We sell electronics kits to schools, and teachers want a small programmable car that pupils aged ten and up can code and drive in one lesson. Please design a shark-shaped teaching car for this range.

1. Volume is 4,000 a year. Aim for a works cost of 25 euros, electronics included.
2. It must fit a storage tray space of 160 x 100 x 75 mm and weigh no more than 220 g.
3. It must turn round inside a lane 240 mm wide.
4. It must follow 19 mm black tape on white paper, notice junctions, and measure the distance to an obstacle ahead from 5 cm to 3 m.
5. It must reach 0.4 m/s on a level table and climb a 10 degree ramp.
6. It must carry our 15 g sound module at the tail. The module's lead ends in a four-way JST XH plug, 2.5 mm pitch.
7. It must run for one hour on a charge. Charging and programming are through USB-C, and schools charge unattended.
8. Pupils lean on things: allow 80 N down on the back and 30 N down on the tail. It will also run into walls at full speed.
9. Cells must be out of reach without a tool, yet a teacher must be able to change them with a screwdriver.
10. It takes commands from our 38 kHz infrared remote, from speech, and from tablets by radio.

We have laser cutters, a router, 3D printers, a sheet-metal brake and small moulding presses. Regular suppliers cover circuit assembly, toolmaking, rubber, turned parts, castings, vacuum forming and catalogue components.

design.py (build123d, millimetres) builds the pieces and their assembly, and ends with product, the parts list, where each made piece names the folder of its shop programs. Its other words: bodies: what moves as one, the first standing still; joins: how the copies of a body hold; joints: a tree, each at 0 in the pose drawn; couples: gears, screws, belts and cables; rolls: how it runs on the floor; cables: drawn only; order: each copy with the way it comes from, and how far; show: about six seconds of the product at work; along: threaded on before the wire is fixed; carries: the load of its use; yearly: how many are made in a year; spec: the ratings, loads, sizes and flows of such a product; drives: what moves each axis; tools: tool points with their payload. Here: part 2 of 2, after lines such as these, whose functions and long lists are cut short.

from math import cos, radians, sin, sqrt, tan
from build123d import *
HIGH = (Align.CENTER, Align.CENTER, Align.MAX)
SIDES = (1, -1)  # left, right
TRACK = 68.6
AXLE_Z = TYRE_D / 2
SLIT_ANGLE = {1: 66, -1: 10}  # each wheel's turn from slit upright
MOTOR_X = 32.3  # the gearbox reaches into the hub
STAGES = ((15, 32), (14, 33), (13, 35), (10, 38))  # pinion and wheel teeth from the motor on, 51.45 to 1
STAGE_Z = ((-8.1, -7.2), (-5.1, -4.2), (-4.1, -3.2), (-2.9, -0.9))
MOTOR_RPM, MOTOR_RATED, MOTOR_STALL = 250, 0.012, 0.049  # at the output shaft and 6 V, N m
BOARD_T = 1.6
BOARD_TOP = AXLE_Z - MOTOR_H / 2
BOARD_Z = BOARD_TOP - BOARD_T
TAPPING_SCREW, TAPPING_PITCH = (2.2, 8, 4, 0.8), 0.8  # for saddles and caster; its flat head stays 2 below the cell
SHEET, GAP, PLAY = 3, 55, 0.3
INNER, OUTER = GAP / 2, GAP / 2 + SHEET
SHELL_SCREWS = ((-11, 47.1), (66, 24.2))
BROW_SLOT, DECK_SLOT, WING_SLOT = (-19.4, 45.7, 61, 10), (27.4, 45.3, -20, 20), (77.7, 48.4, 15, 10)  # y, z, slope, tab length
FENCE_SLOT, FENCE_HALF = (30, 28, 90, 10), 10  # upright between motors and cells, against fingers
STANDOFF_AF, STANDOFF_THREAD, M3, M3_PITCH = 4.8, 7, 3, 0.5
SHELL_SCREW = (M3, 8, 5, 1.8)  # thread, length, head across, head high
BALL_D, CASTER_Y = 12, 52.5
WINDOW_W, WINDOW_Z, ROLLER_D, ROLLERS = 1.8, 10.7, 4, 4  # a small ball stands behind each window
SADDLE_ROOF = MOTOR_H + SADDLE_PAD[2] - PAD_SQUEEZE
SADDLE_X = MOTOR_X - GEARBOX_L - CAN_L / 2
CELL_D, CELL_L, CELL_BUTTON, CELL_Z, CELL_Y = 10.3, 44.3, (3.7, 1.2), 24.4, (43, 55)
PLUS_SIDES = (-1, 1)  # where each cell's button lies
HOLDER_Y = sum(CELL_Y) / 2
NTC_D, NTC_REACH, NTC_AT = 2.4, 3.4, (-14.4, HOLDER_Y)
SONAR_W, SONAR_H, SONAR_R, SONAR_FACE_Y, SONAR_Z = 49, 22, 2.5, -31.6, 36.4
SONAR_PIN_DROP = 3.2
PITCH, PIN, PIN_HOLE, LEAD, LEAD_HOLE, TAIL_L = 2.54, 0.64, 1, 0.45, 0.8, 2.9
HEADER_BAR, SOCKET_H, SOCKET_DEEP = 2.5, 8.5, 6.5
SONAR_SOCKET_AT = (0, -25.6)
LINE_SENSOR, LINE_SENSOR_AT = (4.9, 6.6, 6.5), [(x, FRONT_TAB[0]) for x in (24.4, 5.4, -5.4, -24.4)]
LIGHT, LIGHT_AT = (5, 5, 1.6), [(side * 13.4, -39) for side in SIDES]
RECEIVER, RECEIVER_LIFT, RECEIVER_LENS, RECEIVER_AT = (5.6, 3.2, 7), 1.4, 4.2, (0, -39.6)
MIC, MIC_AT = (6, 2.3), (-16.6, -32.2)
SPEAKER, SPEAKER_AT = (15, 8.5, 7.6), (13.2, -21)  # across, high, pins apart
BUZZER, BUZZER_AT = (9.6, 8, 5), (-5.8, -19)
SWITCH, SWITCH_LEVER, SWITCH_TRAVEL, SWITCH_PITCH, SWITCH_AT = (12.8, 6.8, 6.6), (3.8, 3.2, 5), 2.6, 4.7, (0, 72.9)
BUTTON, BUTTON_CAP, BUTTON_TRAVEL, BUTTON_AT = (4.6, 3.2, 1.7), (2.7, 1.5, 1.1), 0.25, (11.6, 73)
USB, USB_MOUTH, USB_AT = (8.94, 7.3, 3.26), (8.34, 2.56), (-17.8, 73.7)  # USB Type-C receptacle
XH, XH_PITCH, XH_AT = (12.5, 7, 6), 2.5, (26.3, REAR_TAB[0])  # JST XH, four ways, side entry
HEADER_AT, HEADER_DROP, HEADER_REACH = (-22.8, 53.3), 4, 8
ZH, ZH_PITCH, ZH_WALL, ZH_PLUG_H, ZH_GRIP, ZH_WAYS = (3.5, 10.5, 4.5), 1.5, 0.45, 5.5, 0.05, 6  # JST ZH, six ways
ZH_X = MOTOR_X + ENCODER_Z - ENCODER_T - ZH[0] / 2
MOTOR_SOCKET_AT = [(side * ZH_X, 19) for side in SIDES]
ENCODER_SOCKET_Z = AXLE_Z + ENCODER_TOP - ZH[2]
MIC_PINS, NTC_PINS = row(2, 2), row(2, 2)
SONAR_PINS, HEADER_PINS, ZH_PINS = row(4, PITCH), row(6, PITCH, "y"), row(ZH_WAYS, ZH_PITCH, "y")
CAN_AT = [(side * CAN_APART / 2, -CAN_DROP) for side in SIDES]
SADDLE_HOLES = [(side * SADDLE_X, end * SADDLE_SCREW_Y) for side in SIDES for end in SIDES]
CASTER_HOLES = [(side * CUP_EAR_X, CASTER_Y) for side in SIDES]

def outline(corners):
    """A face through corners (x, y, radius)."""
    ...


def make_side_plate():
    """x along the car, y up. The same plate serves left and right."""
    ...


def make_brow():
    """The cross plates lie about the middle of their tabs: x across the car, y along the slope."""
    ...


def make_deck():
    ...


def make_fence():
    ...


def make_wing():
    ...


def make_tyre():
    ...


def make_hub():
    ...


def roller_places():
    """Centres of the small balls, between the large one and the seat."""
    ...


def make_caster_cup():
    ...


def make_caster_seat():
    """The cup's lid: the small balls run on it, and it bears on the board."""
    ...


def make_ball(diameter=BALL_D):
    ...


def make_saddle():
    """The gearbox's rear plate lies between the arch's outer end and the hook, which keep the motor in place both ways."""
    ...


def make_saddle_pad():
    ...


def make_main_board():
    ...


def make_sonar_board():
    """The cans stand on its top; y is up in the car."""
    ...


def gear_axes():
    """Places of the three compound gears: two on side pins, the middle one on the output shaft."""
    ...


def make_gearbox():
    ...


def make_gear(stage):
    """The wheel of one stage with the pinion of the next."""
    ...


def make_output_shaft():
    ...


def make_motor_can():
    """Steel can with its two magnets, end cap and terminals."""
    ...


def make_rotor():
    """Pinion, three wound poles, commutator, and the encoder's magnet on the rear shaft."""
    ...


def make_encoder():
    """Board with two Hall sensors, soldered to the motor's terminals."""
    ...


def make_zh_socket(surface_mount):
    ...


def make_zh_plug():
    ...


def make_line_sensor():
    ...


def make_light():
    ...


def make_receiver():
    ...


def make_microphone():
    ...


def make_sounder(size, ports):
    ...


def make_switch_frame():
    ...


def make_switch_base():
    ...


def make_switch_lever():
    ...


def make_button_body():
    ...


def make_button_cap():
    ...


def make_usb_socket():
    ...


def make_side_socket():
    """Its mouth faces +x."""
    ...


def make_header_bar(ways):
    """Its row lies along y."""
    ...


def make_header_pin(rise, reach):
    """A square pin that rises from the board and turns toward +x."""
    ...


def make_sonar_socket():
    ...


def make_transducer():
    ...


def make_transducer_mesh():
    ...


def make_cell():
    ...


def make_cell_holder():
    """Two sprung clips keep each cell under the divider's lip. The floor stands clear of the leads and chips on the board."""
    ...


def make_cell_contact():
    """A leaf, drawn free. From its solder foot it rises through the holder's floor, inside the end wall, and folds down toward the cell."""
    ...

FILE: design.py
def make_thermistor():
    """A bead on two bent leads, which spring it up against both cells."""
    z = CELL_Z - BOARD_TOP - sqrt(((CELL_D + NTC_D) / 2) ** 2 - (CELL_Y[1] - HOLDER_Y) ** 2)
    with BuildPart() as thermistor:
        with Locations((-NTC_REACH, 0, z)):
            Sphere(NTC_D / 2)
        for (x, _), top in zip(NTC_PINS, (z - LEAD / 2, z + 1.5 * LEAD)):
            with Locations((x, 0, top)):
                Box(LEAD, LEAD, top + TAIL_L, align=HIGH)
                Box(x + NTC_REACH, LEAD, LEAD, align=(Align.MAX, Align.CENTER, Align.MAX))
    return thermistor.part


def make_screw(size, pointed=False):
    """Cross-recess head; the origin lies under the head."""
    d, length, across, height = size
    tip = (0.2, 0.8 * d) if pointed else (0.38 * d, 0.12 * d)
    with BuildPart() as screw:
        with BuildSketch(Plane.XZ):
            add(outline([(0, -length, 0), (tip[0], -length, 0), (d / 2, tip[1] - length, 0), (d / 2, 0, 0), (across / 2, 0, 0),
                         (across / 2, 0.75 * height, 0.5 * height), (0.25 * across, height, 0), (0, height, 0)]))
        revolve(axis=Axis.Z)
        for plane in (Plane.XZ, Plane.YZ):
            with BuildSketch(plane):
                Polygon((-0.32 * across, height), (-0.1 * across, 0.2 * height), (0.1 * across, 0.2 * height), (0.32 * across, height), align=None)
            extrude(amount=0.07 * across, both=True, mode=Mode.SUBTRACT)
    return screw.part


def make_standoff():
    """Hexagon bar, tapped M3 at each end."""
    with BuildPart() as standoff:
        with BuildSketch():
            RegularPolygon(STANDOFF_AF / 2, 6, major_radius=False)
        extrude(amount=GAP / 2)
        with BuildSketch(Plane.XZ):
            end, r = GAP / 2, STANDOFF_AF / 2
            Polygon((r - 0.1, end), (r + 0.9, end - 1), (r + 0.9, end), align=None)  # the corners are turned off
            Polygon((0, end), (0, end - STANDOFF_THREAD), (M3 / 2, end - STANDOFF_THREAD), (M3 / 2, end - 0.15), (M3 / 2 + 0.15, end), align=None)
        revolve(axis=Axis.Z, mode=Mode.SUBTRACT)
        mirror(about=Plane.XY)
    return standoff.part


# ---- Places


def on_top(at, turn=0):
    return Location((*at, BOARD_TOP), (0, 0, turn))


def underneath(at, turn=0):
    return Location((*at, BOARD_Z), (180, 0, turn))


def outward(side, x, y=0, z=AXLE_Z):
    """z points out of that side of the car, y up."""
    return Location(Plane((side * x, y, z), x_dir=(0, side, 0), z_dir=(side, 0, 0)))


def wheel_place(side, x=TRACK / 2):
    return outward(side, x) * Rot(0, 0, SLIT_ANGLE[side])


def in_slots(slot):
    y, z, slope, _ = slot
    return Location((0, y, z), (slope, 0, 0))


SONAR = Location((0, SONAR_FACE_Y + BOARD_T, SONAR_Z), (90, 0, 0))
SONAR_HEADER = SONAR * Location((0, -SONAR_PIN_DROP, 0), (180, 0, 90))
SONAR_PIN_RISE = SONAR_SOCKET_AT[1] - SONAR_FACE_Y - BOARD_T
SONAR_PIN_REACH = SONAR_Z - SONAR_PIN_DROP - (BOARD_TOP + SOCKET_H - SOCKET_DEEP)

if __name__ == "__main__":
    side_plate, standoff, tyre, hub, saddle = make_side_plate(), make_standoff(), make_tyre(), make_hub(), make_saddle()
    gearbox, can, rotor, encoder, shaft = make_gearbox(), make_motor_can(), make_rotor(), make_encoder(), make_output_shaft()
    gears = [make_gear(stage) for stage in range(3)]
    motor_socket, encoder_socket, plug = make_zh_socket(surface_mount=True), make_zh_socket(surface_mount=False), make_zh_plug()
    line_sensor, light, transducer, mesh = make_line_sensor(), make_light(), make_transducer(), make_transducer_mesh()
    cell, contact, roller = make_cell(), make_cell_contact(), make_ball(ROLLER_D)
    shell_screw, tapping_screw = make_screw(SHELL_SCREW), make_screw(TAPPING_SCREW, pointed=True)
    sonar_pin, header_pin = make_header_pin(SONAR_PIN_RISE, SONAR_PIN_REACH), make_header_pin(HEADER_DROP, HEADER_REACH)
    motors = [outward(side, MOTOR_X) for side in SIDES]
    turns = [90 - 90 * side for side in SIDES]
    saddles, pad = [on_top((side * SADDLE_X, 0), turn) for side, turn in zip(SIDES, turns)], make_saddle_pad()
    encoder_sockets = [Location((side * ZH_X, 0, ENCODER_SOCKET_Z), (0, 0, turn)) for side, turn in zip(SIDES, turns)]
    motor_sockets = [on_top(at, turn) for at, turn in zip(MOTOR_SOCKET_AT, turns)]
    cans = [SONAR * Location((*at, BOARD_T)) for at in CAN_AT]
    caster = Location((0, CASTER_Y, 0))
    assembly = Compound(children=[
        Location((0, 0, BOARD_Z)) * make_main_board(),  # Main board-1
        *[outward(1, x, 0, 0) * side_plate for x in (INNER, -OUTER)],  # Side plate
        in_slots(BROW_SLOT) * make_brow(),  # Brow-1
        in_slots(DECK_SLOT) * make_deck(),  # Deck-1
        in_slots(FENCE_SLOT) * make_fence(),  # Fence-1
        in_slots(WING_SLOT) * make_wing(),  # Wing-1
        *[outward(1, 0, y, z) * Rot(0, 0, 30) * standoff for y, z in SHELL_SCREWS],  # Standoff
        *[outward(side, OUTER, y, z) * Rot(0, 0, 20) * shell_screw for side in SIDES for y, z in SHELL_SCREWS],  # Shell screw
        *[wheel_place(side) * hub for side in SIDES],  # Hub
        *[wheel_place(side) * tyre for side in SIDES],  # Tyre
        *[wheel_place(side, MOTOR_X) * shaft for side in SIDES],  # Output shaft
        *[place * gearbox for place in motors],  # Gearbox
        *[place * Location(gear_axes()[0]) * gears[0] for place in motors],  # First gear
        *[place * Location(gear_axes()[1]) * gears[1] for place in motors],  # Second gear
        *[place * Location(gear_axes()[2]) * gears[2] for place in motors],  # Third gear
        *[place * can for place in motors],  # Motor can
        *[place * rotor for place in motors],  # Rotor
        *[place * encoder for place in motors],  # Encoder
        *[place * encoder_socket for place in encoder_sockets],  # Encoder socket
        *[place * motor_socket for place in motor_sockets],  # Motor socket
        *[place * plug for place in encoder_sockets + motor_sockets],  # Motor plug
        *[place * saddle for place in saddles],  # Saddle
        *[place * Pos(0, 0, SADDLE_ROOF) * pad for place in saddles],  # Saddle pad
        *[underneath(at) * tapping_screw for at in SADDLE_HOLES],  # Saddle screw
        caster * make_caster_cup(),  # Caster cup-1
        caster * make_caster_seat(),  # Caster seat-1
        caster * Pos(0, 0, BALL_D / 2) * make_ball(),  # Caster ball-1
        *[caster * Pos(*at) * roller for at in roller_places()],  # Support ball
        *[on_top(at) * tapping_screw for at in CASTER_HOLES],  # Caster screw
        on_top((0, HOLDER_Y)) * make_cell_holder(),  # Cell holder-1
        *[on_top((0, y), turn) * contact for y in CELL_Y for turn in turns],  # Cell contact
        *[outward(side, 0, y, CELL_Z) * cell for side, y in zip(PLUS_SIDES, CELL_Y)],  # Cell
        on_top(NTC_AT) * make_thermistor(),  # Thermistor-1
        SONAR * make_sonar_board(),  # Ultrasonic board-1
        *[place * transducer for place in cans],  # Transducer
        *[place * Rot(0, 0, 35) * mesh for place in cans],  # Transducer mesh
        SONAR_HEADER * make_header_bar(len(SONAR_PINS)),  # Ultrasonic header-1
        *[SONAR_HEADER * Pos(0, y) * sonar_pin for y, _ in SONAR_PINS],  # Ultrasonic pin
        on_top(SONAR_SOCKET_AT) * make_sonar_socket(),  # Ultrasonic socket-1
        *[underneath(at) * line_sensor for at in LINE_SENSOR_AT],  # Line sensor
        *[on_top(at) * light for at in LIGHT_AT],  # Front light
        on_top(RECEIVER_AT) * make_receiver(),  # Infrared receiver-1
        on_top(MIC_AT) * make_microphone(),  # Microphone-1
        on_top(SPEAKER_AT) * make_sounder(SPEAKER, 6),  # Speaker-1
        on_top(BUZZER_AT) * make_sounder(BUZZER, 0),  # Buzzer-1
        on_top(SWITCH_AT) * make_switch_base(),  # Switch base-1
        on_top(SWITCH_AT) * make_switch_frame(),  # Switch frame-1
        on_top(SWITCH_AT) * Pos(SWITCH_TRAVEL / 2, 0, 0) * make_switch_lever(),  # Switch lever-1
        on_top(BUTTON_AT) * make_button_body(),  # Reset switch-1
        on_top(BUTTON_AT) * make_button_cap(),  # Reset button-1
        on_top(USB_AT) * make_usb_socket(),  # USB socket-1
        underneath(XH_AT) * make_side_socket(),  # Side socket-1
        underneath(HEADER_AT, 180) * make_header_bar(len(HEADER_PINS)),  # Side header-1
        *[underneath(HEADER_AT, 180) * Pos(*at) * header_pin for at in HEADER_PINS],  # Side header pin
    ])


def copies(name, count):
    return [f"{name}-{k + 1}" for k in range(count)]


def bought(what, material, finish, grams, **more):
    return {"bought": what, "material": material, "finish": finish, "grams": grams, **more}


def put(names, way, travel):
    return {"put": names, "from": way, "travel": travel}


def wire(side, way):
    """One core of a motor's lead, in a loop from the encoder's plug to the board's."""
    x, offset = side * ZH_X, -side * ZH_PINS[way][1]
    start, end = (x, offset, ENCODER_SOCKET_Z + ZH_PLUG_H), (x, MOTOR_SOCKET_AT[0][1] - offset, BOARD_TOP + ZH_PLUG_H)
    radius = (end[1] - start[1]) / 2
    points = [(start, (0, 0, 1)), ((x, start[1] + radius, start[2] + radius), (0, 1, 0)), ((x, end[1], start[2]), (0, 0, -1)), (end, (0, 0, -1))]
    return {"d": 0.8, "finish": "black pvc", "through": [["chassis", list(at), list(way_on)] for at, way_on in points]}


UP, DOWN, LEFT, RIGHT, FRONT, BACK = [0, 0, 1], [0, 0, -1], [1, 0, 0], [-1, 0, 0], [0, -1, 0], [0, 1, 0]
GEARMOTOR = "N20 DC gear motor 6 V 0.36 A 250 rpm, with spur gearbox 51:1 and Hall encoder"
HOLDER, CASTER = "cell holder 2 x 10440, surface mount, with snap clips, polarised", "mini ball castor, 12 mm steel ball, plastic cup with two ears"
SLIDE, RESET = "slide switch SPDT SS12D10, 2 A", "tactile switch 3 x 4.6, surface mount, 1.6 N"
TRANSDUCER, LONG_HEADER, HEADER = "ultrasonic transducer 40 kHz, 16 x 12", "angled header 1x4, 2.54 mm pitch, long pins", "angled header 1x6, 2.54 mm pitch"
GEAR_NAMES = ("First gear", "Second gear", "Third gear")
MOTOR_PARTS = ("Gearbox", "Motor can", "Rotor", "Encoder", "Encoder socket", "Output shaft", *GEAR_NAMES)
ACRYLIC = {"material": "acrylic", "finish": "#24262b plastic"}
FORMS_THREAD = bought("thread-forming screw for plastics 2.2 x 8, cross recess, wafer head", "steel", "zinc steel", 0.25,
                      threads=[{"male": True, "d": TAPPING_SCREW[0], "pitch": -TAPPING_PITCH, "from": [0, 0, 0], "to": [0, 0, -TAPPING_SCREW[1]]}])
NAMED_SIDES = ((1, "left", 1), (-1, "right", 2))
ON_TOP = [*copies("Front light", 2), "Infrared receiver-1", "Microphone-1", "Speaker-1", "Buzzer-1", "USB socket-1", "Ultrasonic socket-1", "Thermistor-1", *copies("Motor socket", 2)]
SONAR_PIN_NAMES, HEADER_PIN_NAMES = copies("Ultrasonic pin", len(SONAR_PINS)), copies("Side header pin", len(HEADER_PINS))
BELOW = [*copies("Line sensor", 4), "Side socket-1"]


def gear_train(side, name, n):
    """Joints and couples of one gearmotor, from the wheel back to the rotor."""
    axes = [*gear_axes()[::-1], (0, 0)]
    parts = ["Output shaft", *GEAR_NAMES[::-1], "Rotor"]
    bodies = [f"{name} wheel", *(f"{name} {part.lower()}" for part in parts[1:])]
    joints = [{"name": body, "type": "hinge", "on": "chassis", "moves": body, "at": [side * (MOTOR_X + z[0]), side * at[0], AXLE_Z + at[1]], "axis": LEFT}
              for body, at, z in zip(bodies[1:], axes, (*STAGE_Z[2::-1], STAGE_Z[0]))]
    couples = [{"follows": bodies[k + 1], "drive": bodies[k], "ratio": -wheel / pinion, "between": [f"{parts[k + 1]}-{n}", f"{parts[k]}-{n}"], "unit": True}
               for k, (pinion, wheel) in enumerate(STAGES[::-1])]
    return {body: [f"{part}-{n}"] for body, part in zip(bodies[1:], parts[1:])}, joints, couples


SHOW_RUN = 150
SOUND_MODULE = 0.015  # kg, sold as an extra
TRAINS = [gear_train(*side) for side in NAMED_SIDES]

product = {
    "name": "Shark-shaped two-wheel teaching car",
    "yearly": 4000,
    "pieces": {
        "Main board": {"folder": "main_board", "material": "FR4", "finish": "black plastic"},
        "Ultrasonic board": {"folder": "ultrasonic_board", "material": "FR4", "finish": "black plastic"},
        "Side plate": {"folder": "side_plate", **ACRYLIC},
        "Brow": {"folder": "brow", **ACRYLIC},
        "Deck": {"folder": "deck", **ACRYLIC},
        "Fence": {"folder": "fence", **ACRYLIC},
        "Wing": {"folder": "wing", **ACRYLIC},
        "Hub": {"folder": "hub", "material": "PA6", "finish": "white plastic"},
        "Tyre": {"folder": "tyre", "material": "rubber NR", "finish": "black rubber"},
        "Saddle": {"folder": "saddle", "material": "ABS", "finish": "#4a4542 plastic"},
        "Caster cup": bought(CASTER, "acetal (POM)", "white plastic", 1.1),
        "Caster seat": bought(CASTER, "acetal (POM)", "white plastic", 0.14),
        "Caster ball": bought(CASTER, "steel", "chrome", 7.1),
        "Support ball": bought(CASTER, "steel", "chrome", 0.26),
        "Standoff": bought("hexagon standoff M3 x 55, female-female, 4.8 across flats, brass", "brass", "brass", 8.2,
                           threads=[{"male": False, "d": M3, "pitch": M3_PITCH, "from": [0, 0, end * INNER], "to": [0, 0, end * (INNER - STANDOFF_THREAD)]} for end in SIDES]),
        "Shell screw": bought("cross-recess screw M3 x 8, small pan head", "steel", "nickel", 0.6,
                              threads=[{"male": True, "d": M3, "pitch": M3_PITCH, "from": [0, 0, 0], "to": [0, 0, -SHELL_SCREW[1]]}]),
        "Saddle pad": bought("self-adhesive rubber pad 8 x 5 x 1.5, 50 Shore A", "rubber", "black rubber", 0.07),
        "Saddle screw": FORMS_THREAD,
        "Caster screw": FORMS_THREAD,
        "Gearbox": bought(GEARMOTOR, "brass", "brass", 2.7),
        "First gear": bought(GEARMOTOR, "steel", "steel", 0.17),
        "Second gear": bought(GEARMOTOR, "steel", "steel", 0.14),
        "Third gear": bought(GEARMOTOR, "steel", "steel", 0.15),
        "Output shaft": bought(GEARMOTOR, "steel", "steel", 0.9),
        "Motor can": bought(GEARMOTOR, "steel", "zinc steel", 3.6),
        "Rotor": bought(GEARMOTOR, "steel, copper", "copper", 2.8),
        "Encoder": bought(GEARMOTOR, "FR4", "black paint", 0.4),
        "Encoder socket": bought(GEARMOTOR, "PA6", "white plastic", 0.15),
        "Motor socket": bought("JST ZH socket B6B-ZR-SM4-TF, 6 ways, top entry, surface mount", "PA6, tinned brass", "white plastic", 0.2),
        "Motor plug": bought("JST ZH plug, 6 ways, crimped on its lead", "PA6, tinned bronze", "white plastic", 0.15),
        "Cell": bought("lithium-ion cell 10440, 3.7 V 350 mAh, button top", "steel", "#1f5fae plastic", 9),
        "Cell holder": bought(HOLDER, "PA6", "black plastic", 4),
        "Cell contact": bought(HOLDER, "spring steel, nickel plated", "nickel", 0.2, flexible=True),
        "Thermistor": bought("NTC thermistor 10k B3435, epoxy bead with leads", "epoxy, tinned leads", "black plastic", 0.05),
        "Transducer": bought(TRANSDUCER, "aluminium, tinned brass", "aluminium", 2, inside="dark grey paint"),
        "Transducer mesh": bought(TRANSDUCER, "steel", "steel", 0.1),
        "Ultrasonic header": bought(LONG_HEADER, "PBT", "black plastic", 0.1),
        "Ultrasonic pin": bought(LONG_HEADER, "brass, tinned", "tin", 0.08),
        "Ultrasonic socket": bought("female header 1x4, 2.54 mm pitch, 8.5 high", "PBT, tinned bronze", "black plastic", 0.2),
        "Line sensor": bought("reflective infrared sensor ITR20001", "plastic, tinned leads", "#26272b plastic", 0.25),
        "Front light": bought("RGB LED WS2812B, 5 V", "plastic, tinned leads", "#f2f0e6 plastic", 0.1),
        "Infrared receiver": bought("infrared receiver 38 kHz, 3.3 V", "plastic, tinned leads", "black plastic", 0.3),
        "Microphone": bought("electret microphone 6 mm, with pins", "aluminium, tinned leads", "aluminium", 0.2),
        "Speaker": bought("speaker 15 mm, 32 ohm 0.5 W, with pins", "plastic, tinned leads", "black plastic", 2),
        "Buzzer": bought("magnetic buzzer 9.6 mm, 5 V, with pins", "plastic, tinned leads", "black plastic", 1),
        "Switch base": bought(SLIDE, "phenolic, tinned brass", "black plastic", 0.6),
        "Switch frame": bought(SLIDE, "steel", "nickel", 0.6),
        "Switch lever": bought(SLIDE, "POM", "black plastic", 0.25),
        "Reset switch": bought(RESET, "steel, tinned leads", "nickel", 0.06),
        "Reset button": bought(RESET, "POM", "#e8d9a8 plastic", 0.01),
        "USB socket": bought("USB-C receptacle, 16 pins, 5 V", "steel, tinned leads", "nickel", 0.6),
        "Side socket": bought("JST XH socket, 4 ways, side entry, surface mount", "PA6, tinned brass", "#eadfc6 plastic", 0.5),
        "Side header": bought(HEADER, "PBT", "#2a7fd4 plastic", 0.15),
        "Side header pin": bought(HEADER, "brass, tinned", "tin", 0.05),
    },
    "bodies": {
        "chassis": ["Main board-1"],
        **{f"{name} wheel": [f"Output shaft-{n}", f"Hub-{n}", f"Tyre-{n}"] for _, name, n in NAMED_SIDES},
        **TRAINS[0][0], **TRAINS[1][0],
        "caster ball": ["Caster ball-1"],
        "switch lever": ["Switch lever-1"],
        "reset button": ["Reset button-1"],
    },
    "joins": [
        *[[f"Hub-{n}", f"Output shaft-{n}", "press"] for n in (1, 2)],  # the jaws bend 0.1 each and grip by their ring
        *[[f"Tyre-{n}", f"Hub-{n}", "press"] for n in (1, 2)],  # stretched over the flanges into its two seats
        *[[f"Cell-{n}", "Cell holder-1", "snap"] for n in (1, 2)],
        *[[f"Saddle pad-{n}", f"Saddle-{n}", "glue"] for n in (1, 2)],
        *[[name, "Main board-1", "solder"] for name in (*ON_TOP, *BELOW, *copies("Cell contact", 4), "Switch base-1", "Reset switch-1", *HEADER_PIN_NAMES)],
        *[[name, "Ultrasonic board-1", "solder"] for name in (*copies("Transducer", 2), *SONAR_PIN_NAMES)],
        *[[name, "Ultrasonic socket-1", "press"] for name in SONAR_PIN_NAMES],  # plugged into sprung contacts
        *[[plug, socket, "press"] for plug, socket in zip(copies("Motor plug", 4), copies("Encoder socket", 2) + copies("Motor socket", 2))],  # plugged, with a detent
    ],
    "joints": [
        *[{"name": f"{name} wheel", "type": "hinge", "on": "chassis", "moves": f"{name} wheel", "at": [side * MOTOR_X, 0, AXLE_Z], "axis": LEFT} for side, name, _ in NAMED_SIDES],
        *TRAINS[0][1], *TRAINS[1][1],
        {"name": "caster", "type": "ball", "on": "chassis", "moves": "caster ball", "at": [0, CASTER_Y, BALL_D / 2], "axis": LEFT},
        {"name": "power", "type": "slide", "on": "chassis", "moves": "switch lever", "at": [*SWITCH_AT, BOARD_TOP + SWITCH[2]], "axis": RIGHT, "range": [0, SWITCH_TRAVEL]},
        {"name": "reset", "type": "slide", "on": "chassis", "moves": "reset button", "at": [*BUTTON_AT, BOARD_TOP + BUTTON[2]], "axis": DOWN, "range": [0, BUTTON_TRAVEL]},
    ],
    "couples": TRAINS[0][2] + TRAINS[1][2],
    "drives": [{"joint": f"{name} wheel", "by": [f"Motor can-{n}", f"Rotor-{n}"], "rated": MOTOR_RATED, "peak": MOTOR_STALL, "speed": MOTOR_RPM * 6, "brake": False} for _, name, n in NAMED_SIDES],
    "rolls": {"along": FRONT, "wheels": [*([f"{name} wheel", f"Tyre-{n}"] for _, name, n in NAMED_SIDES), ["caster.turn", "Caster ball-1"]]},
    # Rails and drivers
    #   cells  two 10440 in series, 7.4 V: 0.4 A when driving, 0.9 A (1.1 with all else on) for the seconds that both motors stall. A polyfuse in the link between them holds 0.5 A (1.4 C);
    #          the protection in the return opens at 1.25 A, and the slide switch lies in the plus. Each cell has a balancer
    #   6.2 V  step-down converter from the cells, behind a polyfuse of 0.25 A that a long stall trips: the motors, which get 6 V after bridge and shunt
    #   5 V    step-down converter from the cells, 0.4 A: front lights and their level shifter, speech chip, speaker, buzzer, side socket and header
    #   3.3 V  regulator from 5 V, 0.25 A: controller, encoders, line sensors, infrared receiver, ultrasonic board
    #   USB-C  5 V in, through a polyfuse of 0.5 A to the step-up charger, which gives the cells 0.17 A. Two comparators on the thermistor that touches both cells
    #          let it run from 0 to 45 C only, and the protection's charge switch stays open on a pack under 4.8 V, such as two alkaline cells
    # Each motor hangs on one bridge of the DRV8411, by the outer cores of its lead; the driver limits it to 0.36 A, and brakes it by a short.
    # Each encoder takes 3.3 V and gives its two channels to the controller by the four inner cores.
    # The ultrasonic board plugs into the main board, and all other sensors are soldered to it. The slide switch is the stop: it cuts motors and logic.
    "cables": [wire(side, way) for side in SIDES for way in range(ZH_WAYS)],
    "order": [  # for service one side plate slides off over its wheel, and frees the deck above cells and motors
        {"put": ["Main board-1"]},
        put(ON_TOP, UP, 20),
        put(["Switch base-1", "Switch frame-1", "Switch lever-1"], UP, 20),
        put(["Reset switch-1", "Reset button-1"], UP, 20),
        put(BELOW, DOWN, 20),
        put(["Side header-1", *HEADER_PIN_NAMES], DOWN, 20),
        put(["Cell holder-1", *copies("Cell contact", 4)], UP, 20),
        put(["Caster cup-1", "Caster seat-1", "Caster ball-1", *copies("Support ball", ROLLERS)], DOWN, 20),
        put(copies("Caster screw", 2), UP, 25),
        *[step for n in (1, 2) for step in (  # each motor is pressed into its upturned saddle, and the two go on the board as one
            {"group": f"drive {n}", "steps": [{"put": [f"Saddle-{n}"]}, put([f"Saddle pad-{n}"], DOWN, 15), put([f"{part}-{n}" for part in MOTOR_PARTS], DOWN, 25)]},
            put([f"@drive {n}"], UP, 25))],
        put(copies("Saddle screw", 4), DOWN, 15),
        put(copies("Motor plug", 4), UP, 15),
        put(copies("Cell", 2), UP, 20),
        {"group": "ultrasonic", "steps": [{"put": ["Ultrasonic board-1"]}, *[put([f"Transducer-{n}", f"Transducer mesh-{n}"], FRONT, 10) for n in (1, 2)],
                                          put(["Ultrasonic header-1", *SONAR_PIN_NAMES], BACK, 10)]},
        put(["@ultrasonic"], UP, 20),
        put(["Side plate-2"], RIGHT, 25),
        put(copies("Standoff", 2), LEFT, 60),
        put(["Shell screw-3", "Shell screw-4"], RIGHT, 15),
        put(["Brow-1", "Deck-1", "Fence-1", "Wing-1"], LEFT, 70),
        put(["Side plate-1"], LEFT, 25),
        put(["Shell screw-1", "Shell screw-2"], LEFT, 15),
        *[step for n, way in ((1, LEFT), (2, RIGHT)) for step in (
            {"group": f"wheel {n}", "steps": [{"put": [f"Hub-{n}"]}, put([f"Tyre-{n}"], way, 25)]}, put([f"@wheel {n}"], way, 25))],
    ],
    "show": [
        {"move": {"power": SWITCH_TRAVEL}, "seconds": 0.5},
        {"move": {"reset": BUTTON_TRAVEL}, "seconds": 0.2},
        {"move": {"reset": 0}, "light": True, "seconds": 0.3},
        {"move": {"roll": SHOW_RUN}, "seconds": 1.5},
        {"move": {"roll": SHOW_RUN / 2}, "seconds": 1},
        {"move": {"roll": 2 * SHOW_RUN}, "seconds": 2},
        {"move": {"power": 0}, "seconds": 0.5},
    ],
    "tools": [{"on": "Wing-1", "at": [0, *WING_SLOT[:2]], "payload_kg": SOUND_MODULE}],
    "carries": [{"on": ["Wing-1"], "newtons": 9.81 * SOUND_MODULE}],
    "spec": {"grams": 188, "size": [87, 151, 63], "volts": 7.4, "run_hours": 1,  # mass and running time are estimates
             "loads": [{"on": "Deck-1", "newtons": 80, "way": DOWN}, {"on": "Wing-1", "newtons": 30, "way": DOWN}]},  # a pupil's hand
}
